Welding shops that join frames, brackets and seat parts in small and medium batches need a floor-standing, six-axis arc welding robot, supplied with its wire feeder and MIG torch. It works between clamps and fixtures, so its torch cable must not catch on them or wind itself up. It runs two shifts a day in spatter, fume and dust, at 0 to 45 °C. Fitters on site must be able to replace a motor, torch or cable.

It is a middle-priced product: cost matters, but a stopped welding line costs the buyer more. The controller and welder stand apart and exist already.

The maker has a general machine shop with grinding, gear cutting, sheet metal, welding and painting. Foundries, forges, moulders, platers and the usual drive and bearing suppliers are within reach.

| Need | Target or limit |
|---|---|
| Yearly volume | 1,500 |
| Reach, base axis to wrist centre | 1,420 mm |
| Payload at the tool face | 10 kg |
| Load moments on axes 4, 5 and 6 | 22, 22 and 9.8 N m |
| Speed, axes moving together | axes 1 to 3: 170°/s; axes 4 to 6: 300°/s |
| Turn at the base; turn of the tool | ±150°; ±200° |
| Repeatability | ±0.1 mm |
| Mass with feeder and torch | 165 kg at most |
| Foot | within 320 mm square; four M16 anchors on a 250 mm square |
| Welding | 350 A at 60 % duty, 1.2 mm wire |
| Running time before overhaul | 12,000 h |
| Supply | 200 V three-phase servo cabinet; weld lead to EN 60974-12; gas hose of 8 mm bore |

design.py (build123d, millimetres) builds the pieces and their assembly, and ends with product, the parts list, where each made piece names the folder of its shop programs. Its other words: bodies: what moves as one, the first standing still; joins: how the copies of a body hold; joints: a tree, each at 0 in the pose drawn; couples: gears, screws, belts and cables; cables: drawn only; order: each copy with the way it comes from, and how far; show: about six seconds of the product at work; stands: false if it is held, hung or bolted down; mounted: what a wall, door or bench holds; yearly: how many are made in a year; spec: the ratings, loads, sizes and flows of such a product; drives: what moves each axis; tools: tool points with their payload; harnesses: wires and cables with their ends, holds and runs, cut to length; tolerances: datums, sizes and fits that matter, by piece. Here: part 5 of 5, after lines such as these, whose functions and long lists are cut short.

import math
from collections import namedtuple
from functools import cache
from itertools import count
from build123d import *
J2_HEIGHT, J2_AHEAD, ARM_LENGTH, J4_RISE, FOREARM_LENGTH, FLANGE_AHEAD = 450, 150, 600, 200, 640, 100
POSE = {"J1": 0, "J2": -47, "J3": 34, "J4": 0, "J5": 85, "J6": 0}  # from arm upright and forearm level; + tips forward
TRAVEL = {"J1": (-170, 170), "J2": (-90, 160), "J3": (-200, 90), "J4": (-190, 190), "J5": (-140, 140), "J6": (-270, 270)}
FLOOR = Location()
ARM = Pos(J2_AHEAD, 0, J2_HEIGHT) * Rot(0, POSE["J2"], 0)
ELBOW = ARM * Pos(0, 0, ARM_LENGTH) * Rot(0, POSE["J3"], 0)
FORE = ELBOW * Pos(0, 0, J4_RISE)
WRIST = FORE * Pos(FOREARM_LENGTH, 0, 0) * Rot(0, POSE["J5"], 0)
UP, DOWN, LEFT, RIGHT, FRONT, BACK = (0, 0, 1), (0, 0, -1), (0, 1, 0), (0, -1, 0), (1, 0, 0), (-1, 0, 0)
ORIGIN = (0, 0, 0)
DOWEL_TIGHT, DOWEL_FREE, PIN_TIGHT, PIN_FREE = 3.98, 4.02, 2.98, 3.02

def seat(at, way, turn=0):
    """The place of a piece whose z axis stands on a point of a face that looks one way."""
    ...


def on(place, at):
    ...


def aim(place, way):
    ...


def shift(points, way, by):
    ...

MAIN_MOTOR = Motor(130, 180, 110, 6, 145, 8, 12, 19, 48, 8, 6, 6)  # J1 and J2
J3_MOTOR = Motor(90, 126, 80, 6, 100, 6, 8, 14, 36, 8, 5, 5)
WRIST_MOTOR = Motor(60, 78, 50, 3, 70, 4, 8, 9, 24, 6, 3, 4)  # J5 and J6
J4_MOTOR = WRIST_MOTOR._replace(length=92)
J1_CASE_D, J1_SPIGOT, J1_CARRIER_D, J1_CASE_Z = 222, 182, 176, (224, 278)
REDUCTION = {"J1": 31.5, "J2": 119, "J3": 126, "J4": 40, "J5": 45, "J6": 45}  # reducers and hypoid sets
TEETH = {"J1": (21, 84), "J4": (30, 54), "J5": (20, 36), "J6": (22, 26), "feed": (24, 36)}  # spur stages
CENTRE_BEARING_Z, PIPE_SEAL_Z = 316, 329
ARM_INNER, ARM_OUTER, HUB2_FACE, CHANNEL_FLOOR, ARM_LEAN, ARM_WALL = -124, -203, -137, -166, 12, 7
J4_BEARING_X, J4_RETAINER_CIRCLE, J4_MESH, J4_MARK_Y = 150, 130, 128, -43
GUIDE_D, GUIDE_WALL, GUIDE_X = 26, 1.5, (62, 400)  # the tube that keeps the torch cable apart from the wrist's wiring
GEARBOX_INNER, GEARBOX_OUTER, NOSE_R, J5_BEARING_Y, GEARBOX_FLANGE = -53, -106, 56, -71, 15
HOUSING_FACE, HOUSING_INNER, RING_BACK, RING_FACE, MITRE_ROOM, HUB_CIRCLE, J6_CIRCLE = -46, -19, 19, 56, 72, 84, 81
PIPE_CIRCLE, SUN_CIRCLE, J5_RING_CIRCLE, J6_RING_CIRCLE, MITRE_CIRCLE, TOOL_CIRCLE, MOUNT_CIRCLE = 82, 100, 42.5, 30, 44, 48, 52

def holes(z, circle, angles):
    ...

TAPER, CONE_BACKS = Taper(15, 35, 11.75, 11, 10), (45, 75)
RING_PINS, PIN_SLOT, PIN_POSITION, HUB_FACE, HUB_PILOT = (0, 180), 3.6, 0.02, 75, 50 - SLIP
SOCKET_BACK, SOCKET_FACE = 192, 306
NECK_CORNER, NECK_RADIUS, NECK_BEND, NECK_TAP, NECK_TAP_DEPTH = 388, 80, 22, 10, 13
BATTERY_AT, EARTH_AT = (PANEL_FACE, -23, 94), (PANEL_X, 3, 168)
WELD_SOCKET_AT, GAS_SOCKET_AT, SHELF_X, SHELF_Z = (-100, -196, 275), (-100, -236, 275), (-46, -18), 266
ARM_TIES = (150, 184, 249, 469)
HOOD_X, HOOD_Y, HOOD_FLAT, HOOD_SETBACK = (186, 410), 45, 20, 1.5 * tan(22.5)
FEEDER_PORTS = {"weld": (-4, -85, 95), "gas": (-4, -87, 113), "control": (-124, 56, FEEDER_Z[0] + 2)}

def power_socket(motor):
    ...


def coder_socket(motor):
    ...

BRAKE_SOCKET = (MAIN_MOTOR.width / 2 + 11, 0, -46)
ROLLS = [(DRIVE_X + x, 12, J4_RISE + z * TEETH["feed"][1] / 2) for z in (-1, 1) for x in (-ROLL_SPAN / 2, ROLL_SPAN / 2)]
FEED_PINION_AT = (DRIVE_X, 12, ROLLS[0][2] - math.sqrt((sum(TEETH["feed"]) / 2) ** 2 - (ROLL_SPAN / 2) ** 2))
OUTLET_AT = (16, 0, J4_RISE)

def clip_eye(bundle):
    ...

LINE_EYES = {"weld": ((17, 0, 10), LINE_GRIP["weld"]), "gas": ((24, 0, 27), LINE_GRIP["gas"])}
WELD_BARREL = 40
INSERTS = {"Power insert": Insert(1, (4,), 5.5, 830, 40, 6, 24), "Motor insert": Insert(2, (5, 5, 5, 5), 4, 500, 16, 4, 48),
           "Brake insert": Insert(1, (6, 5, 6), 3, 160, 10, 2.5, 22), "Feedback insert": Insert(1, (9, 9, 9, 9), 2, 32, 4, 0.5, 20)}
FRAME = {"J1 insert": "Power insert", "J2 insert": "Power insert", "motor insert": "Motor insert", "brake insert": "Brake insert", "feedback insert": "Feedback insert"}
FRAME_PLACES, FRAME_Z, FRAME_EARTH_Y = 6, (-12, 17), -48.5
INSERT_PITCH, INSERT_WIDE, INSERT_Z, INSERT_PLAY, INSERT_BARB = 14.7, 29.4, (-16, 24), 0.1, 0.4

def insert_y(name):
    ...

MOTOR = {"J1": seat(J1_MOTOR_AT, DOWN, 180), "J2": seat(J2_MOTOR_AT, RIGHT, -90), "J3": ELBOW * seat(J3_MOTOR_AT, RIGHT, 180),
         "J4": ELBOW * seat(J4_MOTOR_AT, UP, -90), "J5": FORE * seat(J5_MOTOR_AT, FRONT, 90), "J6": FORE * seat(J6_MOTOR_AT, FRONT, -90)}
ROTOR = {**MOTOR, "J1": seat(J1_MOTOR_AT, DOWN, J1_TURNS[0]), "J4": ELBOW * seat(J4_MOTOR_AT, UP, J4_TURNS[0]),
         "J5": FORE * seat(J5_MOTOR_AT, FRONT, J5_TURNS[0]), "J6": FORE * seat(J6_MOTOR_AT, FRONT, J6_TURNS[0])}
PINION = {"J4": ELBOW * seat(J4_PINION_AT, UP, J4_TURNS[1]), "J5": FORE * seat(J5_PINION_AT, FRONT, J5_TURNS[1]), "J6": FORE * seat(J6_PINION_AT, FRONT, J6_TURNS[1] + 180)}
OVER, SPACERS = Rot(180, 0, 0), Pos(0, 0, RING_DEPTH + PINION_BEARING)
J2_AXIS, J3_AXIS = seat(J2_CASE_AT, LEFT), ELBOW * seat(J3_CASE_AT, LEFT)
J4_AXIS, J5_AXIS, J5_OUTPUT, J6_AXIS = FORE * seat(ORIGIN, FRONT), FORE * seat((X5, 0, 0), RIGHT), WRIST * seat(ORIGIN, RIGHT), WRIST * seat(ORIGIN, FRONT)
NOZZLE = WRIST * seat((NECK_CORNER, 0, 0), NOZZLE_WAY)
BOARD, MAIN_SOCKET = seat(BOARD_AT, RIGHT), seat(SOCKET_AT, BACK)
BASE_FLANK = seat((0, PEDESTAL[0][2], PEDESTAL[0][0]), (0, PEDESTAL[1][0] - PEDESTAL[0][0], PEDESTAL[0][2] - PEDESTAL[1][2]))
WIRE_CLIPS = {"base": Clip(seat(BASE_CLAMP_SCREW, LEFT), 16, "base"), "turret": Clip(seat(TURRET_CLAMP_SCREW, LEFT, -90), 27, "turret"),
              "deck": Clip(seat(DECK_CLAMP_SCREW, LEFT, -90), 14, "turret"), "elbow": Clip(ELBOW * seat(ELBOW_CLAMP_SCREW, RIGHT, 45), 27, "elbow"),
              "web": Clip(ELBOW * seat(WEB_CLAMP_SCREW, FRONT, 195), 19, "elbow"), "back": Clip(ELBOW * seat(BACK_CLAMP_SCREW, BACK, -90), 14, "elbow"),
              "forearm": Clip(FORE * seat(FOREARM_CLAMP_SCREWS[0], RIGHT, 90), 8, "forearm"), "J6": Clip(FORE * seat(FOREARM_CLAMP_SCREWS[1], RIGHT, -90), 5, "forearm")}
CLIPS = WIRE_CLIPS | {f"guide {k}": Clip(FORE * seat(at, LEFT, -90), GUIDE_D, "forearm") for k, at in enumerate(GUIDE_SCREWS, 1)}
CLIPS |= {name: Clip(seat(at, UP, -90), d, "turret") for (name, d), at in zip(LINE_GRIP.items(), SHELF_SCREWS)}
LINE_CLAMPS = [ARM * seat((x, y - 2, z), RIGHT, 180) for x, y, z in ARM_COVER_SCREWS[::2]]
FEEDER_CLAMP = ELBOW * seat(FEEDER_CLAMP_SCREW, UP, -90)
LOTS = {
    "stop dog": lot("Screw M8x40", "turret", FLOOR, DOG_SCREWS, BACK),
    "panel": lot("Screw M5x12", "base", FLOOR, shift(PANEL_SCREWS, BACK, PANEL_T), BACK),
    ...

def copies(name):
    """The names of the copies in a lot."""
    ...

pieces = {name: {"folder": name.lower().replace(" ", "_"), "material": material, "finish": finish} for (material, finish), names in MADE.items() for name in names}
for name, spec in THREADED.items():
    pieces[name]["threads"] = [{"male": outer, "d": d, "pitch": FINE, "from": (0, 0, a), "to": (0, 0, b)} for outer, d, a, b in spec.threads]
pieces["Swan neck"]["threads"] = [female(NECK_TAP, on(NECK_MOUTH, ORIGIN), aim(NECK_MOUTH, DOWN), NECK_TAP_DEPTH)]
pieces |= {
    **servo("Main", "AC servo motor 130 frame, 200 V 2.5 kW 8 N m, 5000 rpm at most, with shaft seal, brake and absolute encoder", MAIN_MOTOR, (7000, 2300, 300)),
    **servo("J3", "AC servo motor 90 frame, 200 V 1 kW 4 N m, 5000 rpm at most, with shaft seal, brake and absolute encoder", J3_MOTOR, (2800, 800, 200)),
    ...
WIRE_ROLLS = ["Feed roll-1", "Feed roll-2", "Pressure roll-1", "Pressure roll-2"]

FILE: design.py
bodies = {
    "base": ["Base-1"],
    "turret": ["Turret-1", "J1 reducer case-1", "Stop dog-1", "Turret bracket-1", "Turret cover-1", "Weld bracket-1", "Weld socket-1", "Gas socket-1", "Stop buffer-1",
               "Stop buffer-2", "Stop post-1", "Stop post-2", "Weld shroud-1", "Main motor-1", "Main motor-2", "Main encoder-1", "Main encoder-2", "J2 reducer case-1"],
    "arm": ["Lower arm-1", "Arm cover-1", "J2 reducer carrier-1", "J3 reducer carrier-1"],
    "elbow": ["Elbow casing-1", "J3 reducer case-1", "J3 motor-1", "J3 encoder-1", "Back cover-1", "Gear plate-1", "J4 motor cover-1", "J4 motor-1", "J4 encoder-1",
              "Gear plate gasket-1", "J4 motor gasket-1", "J4 outer spacer-1", "Clamp ring-1", "J4 retainer-1", "J3 stop post-1", "J3 stop buffer-1",
              "Cover latch-1", "Feeder bracket-1", "Feeder insulator-1", "Feeder case-1", "Feeder cover-1", "Wire drive-1"],
    "forearm": ["Forearm-1", "J4 ring gear-1", "J4 shaft-1", "J4 pipe-1", "Forearm cover-1", "Cable hood-1", "J6 motor bracket-1", "Wrist motor-1", "Wrist motor-2",
                "Wrist encoder-1", "Wrist encoder-2", "Wrist outer spacer-1", "Wrist outer spacer-2", "Clamp ring-2", "Clamp ring-3", "J6 gear case-1", "Guide tube-1",
                "Wrist gearbox-1", "Wrist cover-1", "Wrist gasket-1", "J5 retainer-1"],
    "wrist": ["Wrist housing-1", "J5 hub-1", "J5 ring gear-1", "Hub shim-1", "Wrist ring-1", "J6 housing-1", "J6 seal cap-1"],
    "tool": ["Tool flange-1", "Mitre ring-1", "Torch insulator-1", "Mount base-1", "Mount ring-1", "Mount body-1", "Torch holder-1", "Torch socket-1", "Torch collar-1",
             "Torch cable end-1", "Neck nut-1", "Neck ferrule-1", "Swan neck-1", "Gas diffuser-1", "Nozzle insulator-1", "Contact tip-1", "Gas nozzle-1",
             "Socket bush-1", "Socket washer-1", "Nut cap-1", "Nut ring-1", "Neck sleeve-1", "Neck jacket-1", "Nozzle seat-1"],
    "J1 sun": ["J1 reducer sun-1", "Centre gear-1"],
    "J1 rotor": ["Main rotor-1", "J1 pinion-1"],
    "J2 rotor": ["Main rotor-2", "J2 input gear-1"],
    "J3 rotor": ["J3 rotor-1", "J3 input gear-1"],
    "J4 pinion": ["J4 hypoid pinion-1", "J4 gear-1", "J4 inner spacer-1"],
    "J4 rotor": ["J4 rotor-1", "J4 motor gear-1"],
    "J5 pinion": ["Wrist hypoid pinion-1", "J5 gear-1", "Wrist inner spacer-1"],
    "J5 rotor": ["Wrist rotor-1", "J5 motor gear-1"],
    "cross shaft": ["Cross shaft-1", "J6 ring gear-1", "Mitre pinion-1", "Hub inner spacer-1"],
    "J6 pinion": ["Wrist hypoid pinion-2", "Coupling-1", "Drive shaft-1", "J6 gear-1", "Wrist inner spacer-2"],
    "J6 rotor": ["Wrist rotor-2", "J6 motor gear-1"],
    "feed": ["Feed pinion-1"],
    **{f"roll {k}": [copy] for k, copy in enumerate(WIRE_ROLLS, 1)},
}
for name, parts in LOTS.items():
    bodies[parts.body] += copies(name)


def hinge(name, parent, place, moves=None):
    travel = {"range": [end - POSE[name] for end in TRAVEL[name]]} if name in TRAVEL else {}
    return {"name": name, "type": "hinge", "on": parent, "moves": moves or name, "at": on(place, ORIGIN), "axis": aim(place, UP), **travel}


joints = [
    hinge("J1", "base", Pos(0, 0, sum(J1_CASE_Z) / 2), "turret"),
    hinge("J2", "turret", J2_AXIS, "arm"),
    hinge("J3", "arm", J3_AXIS, "elbow"),
    hinge("J4", "elbow", J4_AXIS * Pos(0, 0, J4_BEARING_X + 8), "forearm"),
    hinge("J5", "forearm", J5_AXIS * OVER * Pos(0, 0, J5_BEARING_Y + 4), "wrist"),
    hinge("J6", "wrist", J6_AXIS * Pos(0, 0, 64), "tool"),
    hinge("J1 sun", "turret", Pos(0, 0, CENTRE_BEARING_Z + 5)),
    *[hinge(f"{axis} rotor", parent, ROTOR[axis]) for axis, parent in zip(POSE, ("turret", "turret", "elbow", "elbow", "forearm", "forearm"))],
    *[hinge(f"{axis} pinion", parent, PINION[axis]) for axis, parent in zip(PINION, ("elbow", "forearm", "forearm"))],
    hinge("cross shaft", "wrist", J5_OUTPUT * Pos(0, 0, 60)),
    hinge("feed", "elbow", ELBOW * seat(FEED_PINION_AT, RIGHT)),
    *[hinge(f"roll {k}", "elbow", ELBOW * seat(at, RIGHT)) for k, at in enumerate(ROLLS, 1)],
]
SPUR = {axis: wheel / pinion for axis, (pinion, wheel) in TEETH.items()}


def couple(follows, drive, ratio, *between, **more):
    return {"follows": follows, "drive": drive, "ratio": ratio, "between": between, **more}


# The J6 pinion also turns 45 times with J5, which the controller takes out; its couple gives only the share of J6
couples = [
    couple("J1 sun", "J1", REDUCTION["J1"], "J1 reducer sun-1", "J1 reducer carrier-1", unit=True),
    couple("J1 rotor", "J1 sun", SPUR["J1"], "J1 pinion-1", "Centre gear-1"),
    couple("J2 rotor", "J2", -REDUCTION["J2"], "J2 input gear-1", "J2 reducer carrier-1", unit=True),
    couple("J3 rotor", "J3", REDUCTION["J3"], "J3 input gear-1", "J3 reducer carrier-1", unit=True),
    couple("J4 pinion", "J4", REDUCTION["J4"], "J4 hypoid pinion-1", "J4 ring gear-1", unit=True),
    couple("J4 rotor", "J4 pinion", -SPUR["J4"], "J4 motor gear-1", "J4 gear-1"),
    couple("J5 pinion", "J5", REDUCTION["J5"], "Wrist hypoid pinion-1", "J5 ring gear-1", unit=True),
    couple("J5 rotor", "J5 pinion", -SPUR["J5"], "J5 motor gear-1", "J5 gear-1"),
    couple("cross shaft", "J6", -1, "Mitre pinion-1", "Mitre ring-1"),
    couple("J6 pinion", "cross shaft", REDUCTION["J6"], "Wrist hypoid pinion-2", "J6 ring gear-1", unit=True),
    couple("J6 rotor", "J6 pinion", -SPUR["J6"], "J6 motor gear-1", "J6 gear-1"),
    *[couple(f"roll {k}", "feed", -1 / SPUR["feed"], f"Feed roll-{k}", "Feed pinion-1") for k in (1, 2)],
    *[couple(f"roll {k + 2}", f"roll {k}", -1, f"Pressure roll-{k}", f"Feed roll-{k}") for k in (1, 2)],
]
# J1 to J3 are limited by their reducers (rated at 15 rpm, peak for starting and stopping);
# the wrist axes by motor torque times ratio, at an efficiency of 0.65.
drives = [
    {"joint": "J1", "by": ["Main motor-1", "Main rotor-1"], "rated": 490, "peak": 1225, "speed": 210, "brake": True},
    {"joint": "J2", "by": ["Main motor-2", "Main rotor-2"], "rated": 571, "peak": 1029, "speed": 190, "brake": True},
    {"joint": "J3", "by": ["J3 motor-1", "J3 rotor-1"], "rated": 245, "peak": 612, "speed": 210, "brake": True},
    {"joint": "J4", "by": ["J4 motor-1", "J4 rotor-1"], "rated": 59, "peak": 120, "speed": 400, "brake": True},
    {"joint": "J5", "by": ["Wrist motor-1", "Wrist rotor-1"], "rated": 33, "peak": 70, "speed": 400, "brake": True},
    {"joint": "J6", "by": ["Wrist motor-2", "Wrist rotor-2"], "rated": 21, "peak": 40, "speed": 600, "brake": True, "with": "J5"},
    {"joint": "feed", "by": ["Wire drive-1", "Feed pinion-1"], "rated": 3, "peak": 6, "speed": 1600},
]
PRESSED = (
    ("base clip nut", "Base bracket-1"), ("base bracket nuts", "Base bracket-1"), ("board nuts", "Base bracket-1"), ("turret cover nuts", "Turret bracket-1"),
    ("turret clip nut", "Turret bracket-1"), ("gear plate dowels", "Elbow casing-1"), ("gearbox dowels", "Forearm-1"), ("pipe bush", "Cable pipe-1"),
    ("J4 pipe bush", "J4 pipe-1"), ("pinion seals", "Wrist gearbox-1"), ("needle cups", "Wrist gearbox-1"), ("cross seal", "J5 hub-1"),
    ("J5 ring pins", "J5 hub-1"), ("J6 ring pins", "Cross shaft-1"), ("body dowel", "Mount base-1"), ("holder dowel", "Mount body-1"),
    ("pipe seal", "Turret-1"), ("J4 front seal", "Elbow casing-1"), ("J4 back seal", "Back cover-1"), ("J5 seal", "Wrist gearbox-1"), ("J6 seal", "J6 seal cap-1"),
    ("centre bearing 1 inner", "Centre gear-1"), ("shaft bearing 1 inner", "Drive shaft-1"), ("J6 bracket dowels", "Forearm-1"), ("J6 case pins", "J6 motor bracket-1"),
    ("J6 case seal", "J6 gear case-1"), ("flange dowel", "Tool flange-1"), ("mount dowel", "Torch insulator-1"), ("neck key", "Torch socket-1"))
# Screws in the drives are class 12.9; they, the pinions' nuts and the clamp rings are set with threadlocker. Flange sealant closes the bolted faces of the gear rooms that have neither gasket nor O-ring.
joins = [[copy, holder, "press"] for name, holder in PRESSED for copy in copies(name)]
joins += [["J6 gear-1", "Drive shaft-1", "press"], ["Mitre pinion-1", "Cross shaft-1", "press"], ["Wrist ring-1", "Wrist housing-1", "press"],
          ["Swan neck-1", "Neck ferrule-1", "solder"],  # in a jig that clocks the pin's hole to the bend; tin-silver leaves the drawn copper hard
          ["Nozzle seat-1", "Neck jacket-1", "crimp"], ["Nut cap-1", "Neck nut-1", "glue"], ["Nut ring-1", "Nut cap-1", "glue"],
          ["Type plate-1", "Base-1", "glue"], *[[f"Stop buffer-{k}", f"Stop post-{k}", "glue"] for k in (1, 2)], ["J3 stop buffer-1", "J3 stop post-1", "glue"],
          *[[f"P-clip {GUIDE_D}-{k}", "Guide tube-1", "clamp"] for k in (1, 2)], *[[*copies(name), "Main socket-1", "snap"] for name in FRAME]]


# ---------------------------------------------------------------- order of assembly
def put(frame, way, *names, travel=260):
    """One step: copies, groups or lots come in from that way."""
    return {"put": [copy for name in names for copy in (copies(name) if name in LOTS else [name])], "from": aim(frame, way), "travel": travel}


def fit(*names):
    """A step for each lot, which goes in along its own axis."""
    return [put(LOTS[name].places[0], UP, name, travel=int(LOTS[name].piece.rpartition("x")[2]) + 4 if LOTS[name].piece.lower().count("screw") else 24) for name in names]


def first(*names):
    return {"put": put(FLOOR, UP, *names)["put"]}


def built(name, frame, way, *stages, travel=260):
    """A group that is built aside and then comes in from that way."""
    return [{"group": name, "steps": list(stages)}, put(frame, way, "@" + name, travel=travel)]


def both(name):
    return f"{name} outer", f"{name} inner"


def clipped(name):
    return f"{name} clip", f"{name} clip washer", f"{name} clip screw"


def servo_parts(piece, k=1):
    return first(f"{piece} motor-{k}", f"{piece} rotor-{k}", f"{piece} encoder-{k}")


def geared_servo(axis, piece, k=1):
    return [servo_parts(piece, k), put(ROTOR[axis], UP, f"{axis} motor gear-1"), *fit(f"{axis} motor gear washer", f"{axis} motor gear screw")]


def pinion_cartridge(axis, piece, k=1):
    frame = PINION[axis]
    cartridge = built(f"{axis} cartridge", frame, DOWN, first(f"{piece} hypoid pinion-{k}"), put(frame, DOWN, *both(f"{axis} pinion bearing 1")),
                      put(frame, DOWN, f"{piece} inner spacer-{k}"), put(frame, DOWN, f"{piece} outer spacer-{k}"), put(frame, DOWN, *both(f"{axis} pinion bearing 2")),
                      *fit(f"{axis} pinion nut", f"{axis} pinion key"))
    return [put(frame, DOWN, f"{axis} pinion shim"), *cartridge, put(frame, DOWN, f"Clamp ring-{list(PINION).index(axis) + 1}")]


order = [
    first("Base-1"), put(BASE_FLANK, UP, "Type plate-1", travel=24),
    *built("J1 reducer", FLOOR, UP, first("J1 reducer carrier-1", "J1 reducer case-1", "J1 reducer sun-1"), put(FLOOR, UP, "J1 case ring"),
           put(FLOOR, DOWN, "pipe ring"), put(FLOOR, DOWN, "Cable pipe-1"), *fit("pipe")),
    *fit("J1 carrier"),
    put(FLOOR, UP, "Centre gear-1"), *fit("centre gear"), put(FLOOR, UP, *both("centre bearing 1")),
    *built("turret", FLOOR, UP, first("Turret-1"), put(FLOOR, DOWN, "pipe seal"), put(FLOOR, BACK, "Stop dog-1"),
           *fit("stop dog", "eye bolts", "J1 grease in", "J1 grease out", "J2 grease in", *clipped("deck"))),
    *fit("J1 case", "pipe bush"),
    *built("J1 drive", FLOOR, UP, servo_parts("Main"), put(FLOOR, DOWN, "J1 motor ring"), put(FLOOR, DOWN, "J1 pinion-1"), *fit("J1 pinion washer", "J1 pinion screw")),
    *fit("J1 motor"),
    *built("turret bracket", FLOOR, UP, first("Turret bracket-1"), *fit("turret cover nuts", "turret clip nut", *clipped("turret"))), *fit("turret bracket"),
    put(FLOOR, RIGHT, "Stop post-1", "Stop post-2"), *fit("J2 stops"), put(FLOOR, RIGHT, "Stop buffer-1", "Stop buffer-2"),
    *built("lower arm", ARM, RIGHT, first("Lower arm-1"), put(ARM, LEFT, "J2 carrier ring", "J3 carrier ring"),
           put(ARM, LEFT, "J2 reducer carrier-1", "J2 reducer case-1"), put(ARM, LEFT, "J3 reducer carrier-1", "J3 reducer case-1"),
           *fit("carriers", "grease plugs"), put(ARM, LEFT, "J2 case ring", "J3 case ring")),
    *fit("J2 case"),
    *built("J2 drive", FLOOR, LEFT, servo_parts("Main", 2), put(FLOOR, RIGHT, "J2 motor ring"), put(FLOOR, RIGHT, "J2 input gear-1"), *fit("J2 draw bolt")),
    *fit("J2 motor"),
    *built("elbow", ELBOW, LEFT,
           first("Elbow casing-1"), put(ELBOW, RIGHT, "J3 stop post-1"), *fit("J3 stop", "J3 grease in"), put(ELBOW, RIGHT, "J3 stop buffer-1"),
           put(ELBOW, BACK, *both("J4 bearing 1")), put(ELBOW, BACK, "J4 retainer-1"), *fit("J4 retainer"),
           put(ELBOW, FRONT, "J4 front seal"), put(ELBOW, FRONT, "J4 shaft-1"),
           *built("forearm", FORE, FRONT, first("Forearm-1"), *fit("gearbox dowels", "J5 grease in", "J5 grease out", *clipped("forearm"), *clipped("J6")),
                  {"group": "J5 drive", "steps": geared_servo("J5", "Wrist")}, {"put": ["@J5 drive"], "path": [aim(FORE, (-30, 0, 0)), aim(FORE, (0, -150, 0))]}, *fit("J5 motor")),
           put(ELBOW, BACK, "J4 shim"), put(ELBOW, BACK, "J4 ring gear-1"), *built("J4 pipe", ELBOW, BACK, first("J4 pipe-1"), *fit("J4 pipe ring")), *fit("forearm"),
           *pinion_cartridge("J4", "J4"), put(ELBOW, DOWN, "J4 gear-1"), *fit("J4 gear washer", "J4 gear screw"),
           *fit("gear plate dowels"), put(ELBOW, DOWN, "Gear plate gasket-1"), put(ELBOW, DOWN, "Gear plate-1"), *fit("gear plate", "J4 drain", "back cover ring"),
           *built("back cover", ELBOW, BACK, first("Back cover-1"), put(ELBOW, FRONT, "J4 back seal"), *fit(*clipped("back"))),
           *fit("back cover", "J4 filler", "J4 pipe bush", "J4 sight", *clipped("elbow"), *clipped("web"))),
    *fit("J3 case"),
    *built("J4 drive", ELBOW, DOWN, *geared_servo("J4", "J4"), put(ELBOW, UP, "J4 motor gasket-1"), travel=150), put(ELBOW, DOWN, "J4 motor", "J4 motor blind", travel=150),
    *built("J3 drive", ELBOW, LEFT, servo_parts("J3"), put(ELBOW, RIGHT, "J3 motor ring"), put(ELBOW, RIGHT, "J3 input gear-1"), *fit("J3 draw bolt")),
    *fit("J3 motor"),
    *built("wrist", FORE, FRONT,
           first("Wrist gearbox-1"), put(FORE, BACK, "needle cups", "J5 needles", "J6 needles"), put(FORE, BACK, "pinion seals"),
           put(FORE, RIGHT, *both("J5 bearing 1")), put(FORE, RIGHT, "J5 retainer-1"), *fit("J5 retainer"), put(FORE, LEFT, "J5 seal"),
           *built("J5 hub", FORE, LEFT, first("J5 hub-1"), *fit("J5 ring pins")),
           put(FORE, LEFT, *both("mitre bearing 1")), put(FORE, RIGHT, "Hub inner spacer-1"), put(FORE, RIGHT, *both("cross bearing 1")),
           put(FORE, RIGHT, "J5 shim", "Hub shim-1", "J6 shim"), put(FORE, RIGHT, "J5 ring gear-1"), *fit("J5 ring gear"),
           *pinion_cartridge("J5", "Wrist"), *pinion_cartridge("J6", "Wrist", 2),
           put(FORE, BACK, "J5 gear-1"), *fit("J5 gear washer", "J5 gear screw"), put(FORE, BACK, "Coupling-1"), *fit("coupling"),
           *built("cross shaft", FORE, RIGHT, first("Cross shaft-1"), *fit("J6 ring pins"), put(FORE, RIGHT, "J6 ring gear-1"), *fit("J6 ring gear")),
           put(FORE, LEFT, "mitre shim"), {"put": copies("mitre key"), "path": [aim(J5_OUTPUT, (4, 0, 0)), aim(J5_OUTPUT, (0, 0, -40))]}, put(FORE, LEFT, "cross seal"),
           put(FORE, LEFT, "Mitre pinion-1"), *fit("mitre pinion washer", "mitre pinion screw"),
           put(FORE, LEFT, "Wrist housing-1"), *fit("wrist housing"), put(WRIST, FRONT, "Wrist ring-1"),
           *built("J6 unit", WRIST, FRONT, first("J6 seal cap-1"), put(WRIST, FRONT, "J6 seal"), put(WRIST, FRONT, "Tool flange-1"), put(WRIST, BACK, *both("J6 bearing 1")),
                  put(WRIST, BACK, "J6 housing-1"), put(WRIST, BACK, "Mitre ring-1"), *fit("mitre ring")),
           *fit("J6 unit"), put(FORE, RIGHT, "Wrist gasket-1"), put(FORE, RIGHT, "Wrist cover-1"), *fit("wrist cover", "wrist sight", "oil plugs")),
    *fit("gearbox", "gearbox back"),
    {"group": "J6 drive", "steps": [
        *geared_servo("J6", "Wrist", 2), put(FORE, FRONT, "J6 motor bracket-1"), *fit("J6 motor", "J6 case pins"),
        # The bearing is pressed onto the shaft by its inner ring, and its outer ring then slides into the bracket.
        *built("drive shaft", FORE, FRONT, first("Drive shaft-1"), *fit("shaft key 1"), put(FORE, BACK, "J6 gear-1"), put(FORE, BACK, *both("shaft bearing 1"))),
        put(FORE, FRONT, "J6 gear case-1"), *fit("J6 case", "J6 grease ports"), put(FORE, FRONT, "J6 case seal"), *fit("shaft key 2")]},
    {"put": ["@J6 drive"], "path": [aim(FORE, (-14, 0, 0)), aim(FORE, (0, -150, 0))]}, *fit("J6 bracket dowels", "J6 bracket"),
    *fit(*clipped("guide 1"), *clipped("guide 2")), put(FORE, BACK, "Guide tube-1", travel=360),
    *fit("flange dowel"), put(WRIST, FRONT, "Torch insulator-1"), *fit("insulator", "mount dowel"), put(WRIST, FRONT, "Mount base-1"), *fit("mount"),
    *fit("body dowel"), *[put(WRIST, FRONT, f"{piece}-1", travel=120) for piece in ("Mount ring", "Mount body")], put(WRIST, FRONT, "mount body", travel=120), *fit("holder dowel"),
    *built("torch holder", WRIST, FRONT, first("Torch holder-1"), *built("bush", WRIST, FRONT, first("Socket bush-1"), *fit("bush key")),
           *built("torch socket", WRIST, FRONT, first("Torch socket-1"), *fit("neck key")),
           put(WRIST, BACK, "Socket washer-1"), *fit("torch socket nut"), put(WRIST, BACK, "Torch cable end-1"), travel=120),

    *fit("holder"), put(WRIST, FRONT, "Torch collar-1", travel=120),
    *built("neck", WRIST, FRONT, {"group": "conductor", "steps": [first("Swan neck-1"), put(WRIST, BACK, "Neck ferrule-1")]}, first("@conductor"),
           *[{"put": [f"{piece}-1"], "along": "Swan neck-1"} for piece in ("Neck nut", "Nut cap", "Neck sleeve")], {"put": ["Neck jacket-1"], "along": "Neck sleeve-1"},
           put(NOZZLE, UP, "Nozzle seat-1"), put(WRIST, BACK, "Nut ring-1"), *fit("neck ring"), travel=40),
    *[put(NOZZLE, UP, f"{piece}-1") for piece in ("Nozzle insulator", "Gas diffuser", "Contact tip", "Gas nozzle")],
    put(ELBOW, UP, "Feeder bracket-1"), *fit("feeder bracket", "feeder clamp", "feeder clamp screw"), put(ELBOW, UP, "Feeder insulator-1"), put(ELBOW, UP, "Feeder case-1"),
    put(ELBOW, UP, "Wire drive-1", "Feed pinion-1", *WIRE_ROLLS), *fit("drive bushes", "wire drive"),
    put(FLOOR, RIGHT, "Weld bracket-1"), *fit("weld bracket"), put(FLOOR, BACK, "Weld socket-1", "Weld shroud-1", travel=60),
    {"put": copies("weld socket nut"), "path": [(47, 0, 0), (0, 0, 40)]}, {"put": ["Gas socket-1"], "path": [(32, 0, 0), (0, 0, 40)]}, *fit("gas socket nut", *clipped("weld"), *clipped("gas")),
    *built("panel", FLOOR, BACK, first("Connector panel-1"), put(FLOOR, BACK, "Main socket-1", "Battery box-1"),
           *built("base bracket", FLOOR, FRONT, first("Base bracket-1"), *fit("base clip nut", "base bracket nuts", "board nuts", *clipped("base"), "board spacers"),
                  put(BOARD, UP, "Battery board-1"), *fit("board")),
           *fit("socket", "earth washer", "earth"), *[put(FLOOR, BACK, name, travel=60) for name in FRAME]),
    *fit("panel"),
    put(ARM, RIGHT, "Arm cover-1"), *fit("arm cover", "line clamps", "line clamp screws"),
    {"put": ["Turret cover-1"], "path": [(0, -4, 0), (0, 0, 160)]}, *fit("turret cover"),
    put(ELBOW, DOWN, "J4 motor cover-1", travel=150), *fit("J4 motor cover", "J4 cover tab washer", "J4 cover tab"),
    put(FORE, RIGHT, "Forearm cover-1"), *fit("forearm cover"), put(FORE, LEFT, "Cable hood-1"), *fit("hood below", "hood above"),
    put(ELBOW, UP, "Feeder cover-1"), *fit("feeder cover"), {"put": ["Cover latch-1"], "path": [aim(ELBOW, (0, -8.3, 0)), aim(ELBOW, (0, 0, 40))]},
]

# ---------------------------------------------------------------- wiring
# The controller stands in a cabinet of its own and feeds the main socket on the base:
#   200 V three-phase from the six-axis servo amplifier (bus 340 V at most): 12 A each to J1 and J2 (23 A peak), 6 A to J3, 2.6 A to J4, 1.6 A each to J5 and J6
#   90 V DC from its brake outputs, 0.3 A each; its stop buttons drop the amplifier's contactor and this rail, and springs close the brakes
#   5 V, 0.3 A, and one serial pair from its feedback inputs to each encoder, in a screened cable whose screen it earths through a contact of its own
#   42 V, 4 A, from the welder to the feed motor, with the tachometer's pair and 24 V, 0.3 A, for the gas valve
# Four cells give 6 V through the battery board and a pair of wires to each encoder, which so keeps its count with the main plug off.
# Weld current (350 A at 60 % duty, which heats as 270 A without end) and shielding gas come from the welder to the sockets on the turret.
# The cabinet and the welder hold the breakers and fuses of these rails; the cells have theirs on the battery board.
# In the main socket, J1 and J2 have a power insert each (830 V 40 A) for phases and earth, and J3 to J6 share the motor insert (500 V 16 A).
# The brake insert (160 V 10 A) takes the brakes, feed motor and gas valve; the feedback insert (32 V 4 A) takes the encoders and the tachometer.
# Where the joints twist and flex them, the motors' cores run loose in a conduit or sleeve; from there to each sealed plug they have their jacket.
SERVOS = {"J1": (MAIN_MOTOR, "Main {}-1", "AWG14", 12), "J2": (MAIN_MOTOR, "Main {}-2", "AWG14", 12), "J3": (J3_MOTOR, "J3 {}-1", "AWG18", 6),
          "J4": (J4_MOTOR, "J4 {}-1", "AWG22", 2.6), "J5": (WRIST_MOTOR, "Wrist {}-1", "AWG24", 1.6), "J6": (WRIST_MOTOR, "Wrist {}-2", "AWG24", 1.6)}
Tail = namedtuple("Tail", "plug exit strip kind d")
TAILS = {"J1 power": Tail("M23 6", DOWN, "J1 strip", "4x2.1", 8), "J1 brake": Tail("M12 4", RIGHT, "J1 strip", "2x0.34", 4),
         "J2 power": Tail("M23 6", BACK, "J2 strip", "4x2.1", 8), "J2 brake": Tail("M12 4", LEFT, "J2 strip", "2x0.34", 4),
         "J3 power": Tail("M23 6", aim(ELBOW, DOWN), "elbow strip", "6x0.82", 7.5), "feeder": Tail("M17 7", None, "elbow strip", "6x0.5", 6),
         "J4 power": Tail("M12 power 6", aim(ELBOW, DOWN), "elbow strip", "6x0.34", 5.5)}
CODER_PLUGS = {"J1": ("M12 8", RIGHT), "J2": ("M12 8", BACK), "J3": ("M12 8", aim(ELBOW, DOWN)), "J4": ("M8 8", aim(ELBOW, BACK))}
PHASES = {"U": "red", "V": "white", "W": "black", "PE": "green-yellow"}
FEEDBACK = {"5V": (1, "red", 0.3), "0V": (2, "black", 0.3), "RD+": (3, "blue", 0.02), "RD-": (4, "white", 0.02), "SCREEN": (7, "drain", 0)}
FEEDER_WIRES = [("brake insert", "MOTOR+", "AWG20", "red", 4), ("brake insert", "MOTOR-", "AWG20", "black", 4),
                ("feedback insert", "TACH+", "AWG24", "blue", 0.02), ("feedback insert", "TACH-", "AWG24", "white", 0.02),
                ("brake insert", "GAS+", "AWG24", "orange", 0.3), ("brake insert", "GAS-", "AWG24", "brown", 0.3)]


def end(copy, by, frame, at, out, **more):
    return {"on": copy, "by": by, "at": on(frame, at), "out": aim(frame, out), **more}


def hold(frame, at, along, **more):
    return {"at": on(frame, at), "along": aim(frame, along), **more}


def led(frame, *points):
    return [on(frame, at) for at in points]


def sheathed(cover, *via):
    return {"via": list(via), "cover": cover}


def strip(body, frame, at, along):
    return hold(frame, at, along, by="strip", body=body)


def insert_end(name):
    insert = INSERTS[FRAME[name]]
    return end("Main socket-1", f"heavy-duty {sum(insert.rows)}", MAIN_SOCKET, (0, insert_y(name), INSERT_Z[0]), DOWN,
               drawn=copies(name)[0], amps=insert.amps, mm2=insert.mm2, keyed=f"label {name}")


ends = {**{name: insert_end(name) for name in FRAME},
        "frame earth": end("Main socket-1", "ferrule", MAIN_SOCKET, (0, FRAME_EARTH_Y, FRAME_Z[0]), DOWN),
        "earth": end(*copies("earth"), "ring M4", FLOOR, EARTH_AT, DOWN, row=FRONT),
        "backup": {"board": "Battery board-1", "ref": "J2"},
        "feeder": end("Wire drive-1", TAILS["feeder"].plug, ELBOW, FEEDER_PORTS["control"], DOWN),
        "base strip": strip("base", FLOOR, (-45, 55, 70), DOWN), "J1 strip": strip("turret", FLOOR, (-103, 15, 408), LEFT),
        "J2 strip": strip("turret", FLOOR, (10, 178, 333), FRONT), "elbow strip": strip("elbow", ELBOW, (30, -15, -105), (-0.4, 1, -0.3))}
wires, cores = [["PE", "frame earth.1", "earth.1", "AWG14 PTFE green-yellow"]], []
free_pins = {name: count(1) for name in ends}


def next_contact(insert):
    return f"{insert}.{next(free_pins[insert])}"


def loose(net, source, target, size, colour, amps):
    wires.append([net, source, target, f"{size} PTFE {colour}", amps])


def power_leads(name, leads):
    """Wires from the main socket's inserts to that plug; the last stretch to a sealed plug is a jacketed cable."""
    tail = TAILS.get(name)
    pins = [next(free_pins[tail.strip]) if tail else k for k, _ in enumerate(leads, 1)]
    for pin, (insert, net, *lead) in zip(pins, leads):
        loose(net, next_contact(insert), f"{tail.strip if tail else name}.{pin}", *lead)
    if tail:
        cores.append({"kind": f"{tail.kind} PUR robot cable, 600 V", "d": tail.d, "from": tail.strip, "to": name,
                      "cores": [[net, str(pin), str(k), f"{colour} {size}", amps] for k, (pin, (_, net, size, colour, amps)) in enumerate(zip(pins, leads), 1)]})


for k, (axis, (motor, copy, gauge, amps)) in enumerate(SERVOS.items(), 1):
    power, brake, coder = (f"{axis} {plug}" for plug in ("power", "brake", "coder"))
    phases = [(f"{axis} insert" if motor == MAIN_MOTOR else "motor insert", f"{axis}_{net}", gauge, colour, amps * (net != "PE")) for net, colour in PHASES.items()]
    coil = [("brake insert", f"{axis}_{net}", "AWG22" if power in TAILS else "AWG26", "yellow", 0.3) for net in ("BK+", "BK-")]
    signals = [(f"{axis}_{net}", next_contact("feedback insert"), *core) for net, core in FEEDBACK.items()]
    cells = [(f"VB{k}", f"backup.{2 * k - 1}", 5, "violet", 0.001), ("GND", f"backup.{2 * k}", 6, "grey", 0.001)]
    if power in TAILS:
        plugs = {name: (by, FRONT, {"exit": way}) for name, (by, way, *_) in (TAILS | {coder: CODER_PLUGS[axis]}).items()}
        pins = [next(free_pins["base strip"]) for _ in signals + cells]
        for pin, (net, source, _, colour, load) in zip(pins, signals + cells):
            loose(net, source, f"base strip.{pin}", "AWG24", colour.replace("drain", "clear"), load)
        cable = {"kind": "6x0.2 screened robot cable, three twisted pairs", "d": 3.8, "from": "base strip",
                 "cores": [[net, str(pin), str(way), *core] for pin, (net, _, way, *core) in zip(pins, signals + cells)]}
    else:  # the wrist's plugs lie under the forearm cover, and its cables are thinner for the twist of J4
        plugs = {name: (by, DOWN, {"row": aim(MOTOR[axis], LEFT)}) for name, by in ((power, "Micro-Fit 2x3"), (coder, "JST PH 7"))}
        for net, source, way, *core in cells:
            loose(net, source, f"{coder}.{way}", "AWG26", *core)
        cable = {"kind": "4x0.2 screened robot cable, two twisted pairs", "d": 3.4, "from": "feedback insert",
                 "cores": [[net, source.removeprefix("feedback insert."), str(way), *core] for net, source, way, *core in signals]}
    cores.append(cable | {"to": coder})
    for name, piece, at, mark in ((power, "motor", power_socket(motor), "M"), (brake, "motor", BRAKE_SOCKET, "B"), (coder, "encoder", coder_socket(motor), "P")):
        if name in plugs:
            by, out, more = plugs[name]
            ends[name] = end(copy.format(piece), by, MOTOR[axis], at, out, keyed=f"label {axis}{mark}", fitted_in_place=True, **more)
    for name, leads in ({power: phases, brake: coil} if brake in TAILS else {power: phases + coil}).items():
        power_leads(name, leads)
power_leads("feeder", FEEDER_WIRES)
ends["J5 coder"]["exit"] = aim(FORE, UP)


def clip_hold(name):
    return hold(CLIPS[name].place, clip_eye(CLIPS[name].bundle), LEFT, by=copies(f"{name} clip")[0])


holds = {f"{name} clip": clip_hold(name) for name in WIRE_CLIPS}
holds |= {f"arm tie {k}": hold(ARM, (0, ARM_OUTER + under, z), UP, tie="Arm cover-1") for k, (z, under) in enumerate(zip(ARM_TIES, (14.5, 9.8, 9.2, 14.5)), 1)}
holds["J3 fork"] = hold(ELBOW, (-50, 70, -115), BACK)
ELBOW_LOOP = [(-130, -135, 10), (-205, -112, 52), (-255, -105, 100), (-250, -102, 142), (-185, -100, 150), (-90, -100, 138)]
runs = [
    ["frame earth", 95, (-68, 20, 168), (-72, 6, 140), "earth"],
    *[[name, length, "base strip"] for name, length in zip(FRAME, (120, 110, 88, 74, 67))],
    ["backup", 170, (-55, -40, 135), (-35, -10, 128), (-35, 40, 110), "base strip"], ["base strip", 145, (-40, 48, 30), (-18, 24, 15), "base clip"],
    sheathed("sleeve", "base clip", 420, (0, 0, 215), (0, 0, 370), (-12, -30, 412), "turret clip"),
    sheathed("conduit 10", "turret clip", 90, (-90, -30, 416), "J1 strip"),
    ["J1 strip", 140, "J1 power"], ["J1 strip", 90, "J1 brake"], ["J1 strip", 205, (-95, 45, 470), (-75, 45, 530), "J1 coder"],
    sheathed("conduit 10", "turret clip", 345, (-100, -25, 400), (-100, 40, 362), (-86, 150, 335), (-55, 180, 332), "deck clip", 30, "J2 strip"),
    ["J2 strip", 140, "J2 power"], ["J2 strip", 225, (90, 150, 345), (140, 110, 358), "J2 brake"], ["J2 strip", 155, "J2 coder"],
    sheathed("grey conduit 20", "turret clip", 730, (-105, -90, 385), (-60, -150, 335), (40, -170, 310), (128, -175, 360), (120, -180, 437), "arm tie 1"),
    sheathed("grey sleeve", "arm tie 1", 34.7, "arm tie 2", 65, "arm tie 3", 221, "arm tie 4"),
    sheathed("grey conduit 20", "arm tie 4", 850, *led(ARM, (-12, -185, 545)), *led(ELBOW, *ELBOW_LOOP, (10, -95, 150)), "elbow clip"),
    sheathed("conduit 14", "elbow clip", 83, "web clip", 205, *led(ELBOW, (122, -56, -14), (75, -50, -60)), "elbow strip"),
    sheathed("sleeve", "elbow strip", 125, "J3 fork"), ["J3 fork", 130, "J3 power"], ["J3 fork", 145, "J3 coder"], ["J3 fork", 210, *led(ELBOW, (-124, 60, -60)), "feeder"],
    ["elbow strip", 150, "J4 power"], ["elbow strip", 120, "J4 coder"],
    sheathed("conduit 10", "elbow strip", 465, *led(ELBOW, (40, 90, -100), (45, 125, -40), (50, 122, 60), (48, 105, 150)), "back clip"),
    sheathed("sleeve", "back clip", 380, *led(FORE, (56, 20, 0), (90, 17, 8), (135, 2, 19), (195, -15, 11), (250, -34, 22)), "forearm clip"),
    sheathed("sleeve", "forearm clip", 175, *led(FORE, (368, -34, 10), (355, -36, -30), (325, -38, -36)), "J6 clip"),
    ["J6 clip", 70, "J6 power"], ["J6 clip", 95, *led(FORE, (240, -35, -28), (213, -50, -26)), "J6 coder"],
    ["forearm clip", 80, *led(FORE, (375, -52, 33)), "J5 power"], ["forearm clip", 115, *led(FORE, (382, -34, 30), (398, -52, 35), (382, -68, 38)), "J5 coder"],
]


def supply_line(name, socket, at, by, cable, lengths):
    """The line is gripped just behind both of its terminals, and on the arm at the other side of each loop."""
    inlet, shoulder, elbow, outlet = lengths
    eye = LINE_EYES[name][0]
    y = on(LINE_CLAMPS[0], eye)[1]
    clamps = {f"clamp {k}": hold(place, eye, LEFT, by=f"Line clamp-{k}") for k, place in enumerate([*LINE_CLAMPS, FEEDER_CLAMP], 1)}
    return {"name": f"{name.title()} line", "ends": {"turret": end(socket, by, FLOOR, at, FRONT), "feeder": end("Wire drive-1", by, ELBOW, FEEDER_PORTS[name], BACK)},
            "holds": {"clip": clip_hold(name), **clamps},
            "runs": [["turret", inlet, "clip", shoulder, (70, y, 295), (125, y, 390), (105, y, 480), "clamp 1", 310, "clamp 2"],
                     sheathed("grey sleeve", "clamp 2", elbow, *led(ELBOW, *ELBOW_LOOP[:5]), "clamp 3"), ["clamp 3", outlet, "feeder"]],
            "cables": [{**cable, "from": "turret", "to": "feeder"}]}


harnesses = [
    {"name": "Robot", "after": "Connector panel-1", "ends": ends, "holds": holds, "runs": runs, "wires": wires, "cables": cores},
    {"name": "Battery", "after": "@base bracket",
     "ends": {"cells": end("Battery box-1", "lead", FLOOR, shift([BATTERY_AT], FRONT, 48)[0], FRONT, row=LEFT), "board": {"board": "Battery board-1", "ref": "J1"}},
     "runs": [sheathed("twisted", "cells", 110, (-35, -45, 125), "board")],
     "wires": [["+6V", "cells.1", "board.1", "AWG24 red", 0.01], ["GND", "cells.2", "board.2", "AWG24 black", 0.01]]},
    supply_line("weld", "Weld socket-1", shift([WELD_SOCKET_AT], FRONT, WELD_BARREL)[0], "screw",
                {"kind": "1x50 torsion robot cable for welding", "d": 14.5, "amps": 270}, (26, 680, 940, 50)),
    supply_line("gas", "Gas socket-1", shift([GAS_SOCKET_AT], FRONT, 18)[0], "fitting", {"kind": "red rubber hose 14x8", "d": 14}, (50, 690, 970, 52.4)),
]
# The coaxial torch cable carries the weld current in a copper braid, and the gas round a spiral liner that leads the wire to the contact tip.
cables = [{"d": 17, "finish": "black rubber", "through": [[body, on(frame, at), aim(frame, way)] for body, frame, at, way in (
    ("elbow", ELBOW, OUTLET_AT, FRONT), ("forearm", FORE, (GUIDE_X[1], 0, 0), FRONT), ("forearm", FORE, (HOOD_X[1] + 60, 0, 8), (1, 0, 0.1)),
    ("wrist", WRIST, (RING_BACK + 10, 0, 0), FRONT), ("tool", WRIST, (SOCKET_BACK - 15, 0, 0), FRONT))]},
          {"d": 4, "finish": "zinc steel", "through": [["tool", on(frame, (0, 0, z)), aim(frame, UP)] for frame, z in ((J6_AXIS, SOCKET_BACK - 15), (J6_AXIS, NECK_CORNER - 16), (NOZZLE, 16), (NOZZLE, 80))]}]


product = {
    "name": "Six-axis arc welding robot with wire feeder and MIG torch",
    "yearly": 1500,
    "pieces": pieces,
    "bodies": bodies,
    "joins": joins,
    "joints": joints,
    "couples": couples,
    "drives": drives,
    "tools": [{"on": "Tool flange-1", "at": on(J6_AXIS, (0, 0, FLANGE_AHEAD)), "payload_kg": 10}],
    "harnesses": harnesses,
    "cables": cables,
    "order": order,
    "tolerances": {"J5 hub": {"datums": [(0, TAPER.d / 2 + 1, HUB_FACE), (0, HUB_PILOT / 2, HUB_FACE - 2)],
                              "features": [{"at": at, "d": PIN_TIGHT, "position": PIN_POSITION} for at in holes(HUB_FACE - 2, J5_RING_CIRCLE, RING_PINS)]}},
    "show": [
        {"move": {"J1": -28, "J2": 70, "J3": -38, "J4": 25, "J5": -35, "J6": -60}, "seconds": 1.6},
        {"move": {"J1": 0, "J2": 58, "J3": -22, "J4": 0, "J5": -38, "J6": 0, "feed": 720}, "seconds": 1.2, "steady": True},
        {"move": {"J1": 28, "J2": 70, "J3": -38, "J4": -25, "J5": -35, "J6": 60, "feed": 1440}, "seconds": 1.2, "steady": True},
        {"move": {"J1": 55, "J2": 35, "J3": -40, "J4": -70, "J5": -60, "J6": 220}, "seconds": 1.2},
        {"move": {"J1": 0, "J2": 0, "J3": 0, "J4": 0, "J5": 0, "J6": 0}, "seconds": 1.3},
    ],
    "stands": False,
    "mounted": ["Base-1"],
    "spec": {"grams": 140000, "volts": 200,
             "loads": [{"joint": axis, "newton_metres": moment} for axis, moment in (("J4", 22), ("J5", 22), ("J6", 9.8))],
             "flows": [{"of": "shielding gas", "bar": 0.5, "in": on(J6_AXIS, (0, 0, 245)), "out": on(NOZZLE, (5.5, 0, 120)), "bore": 2}]},
}
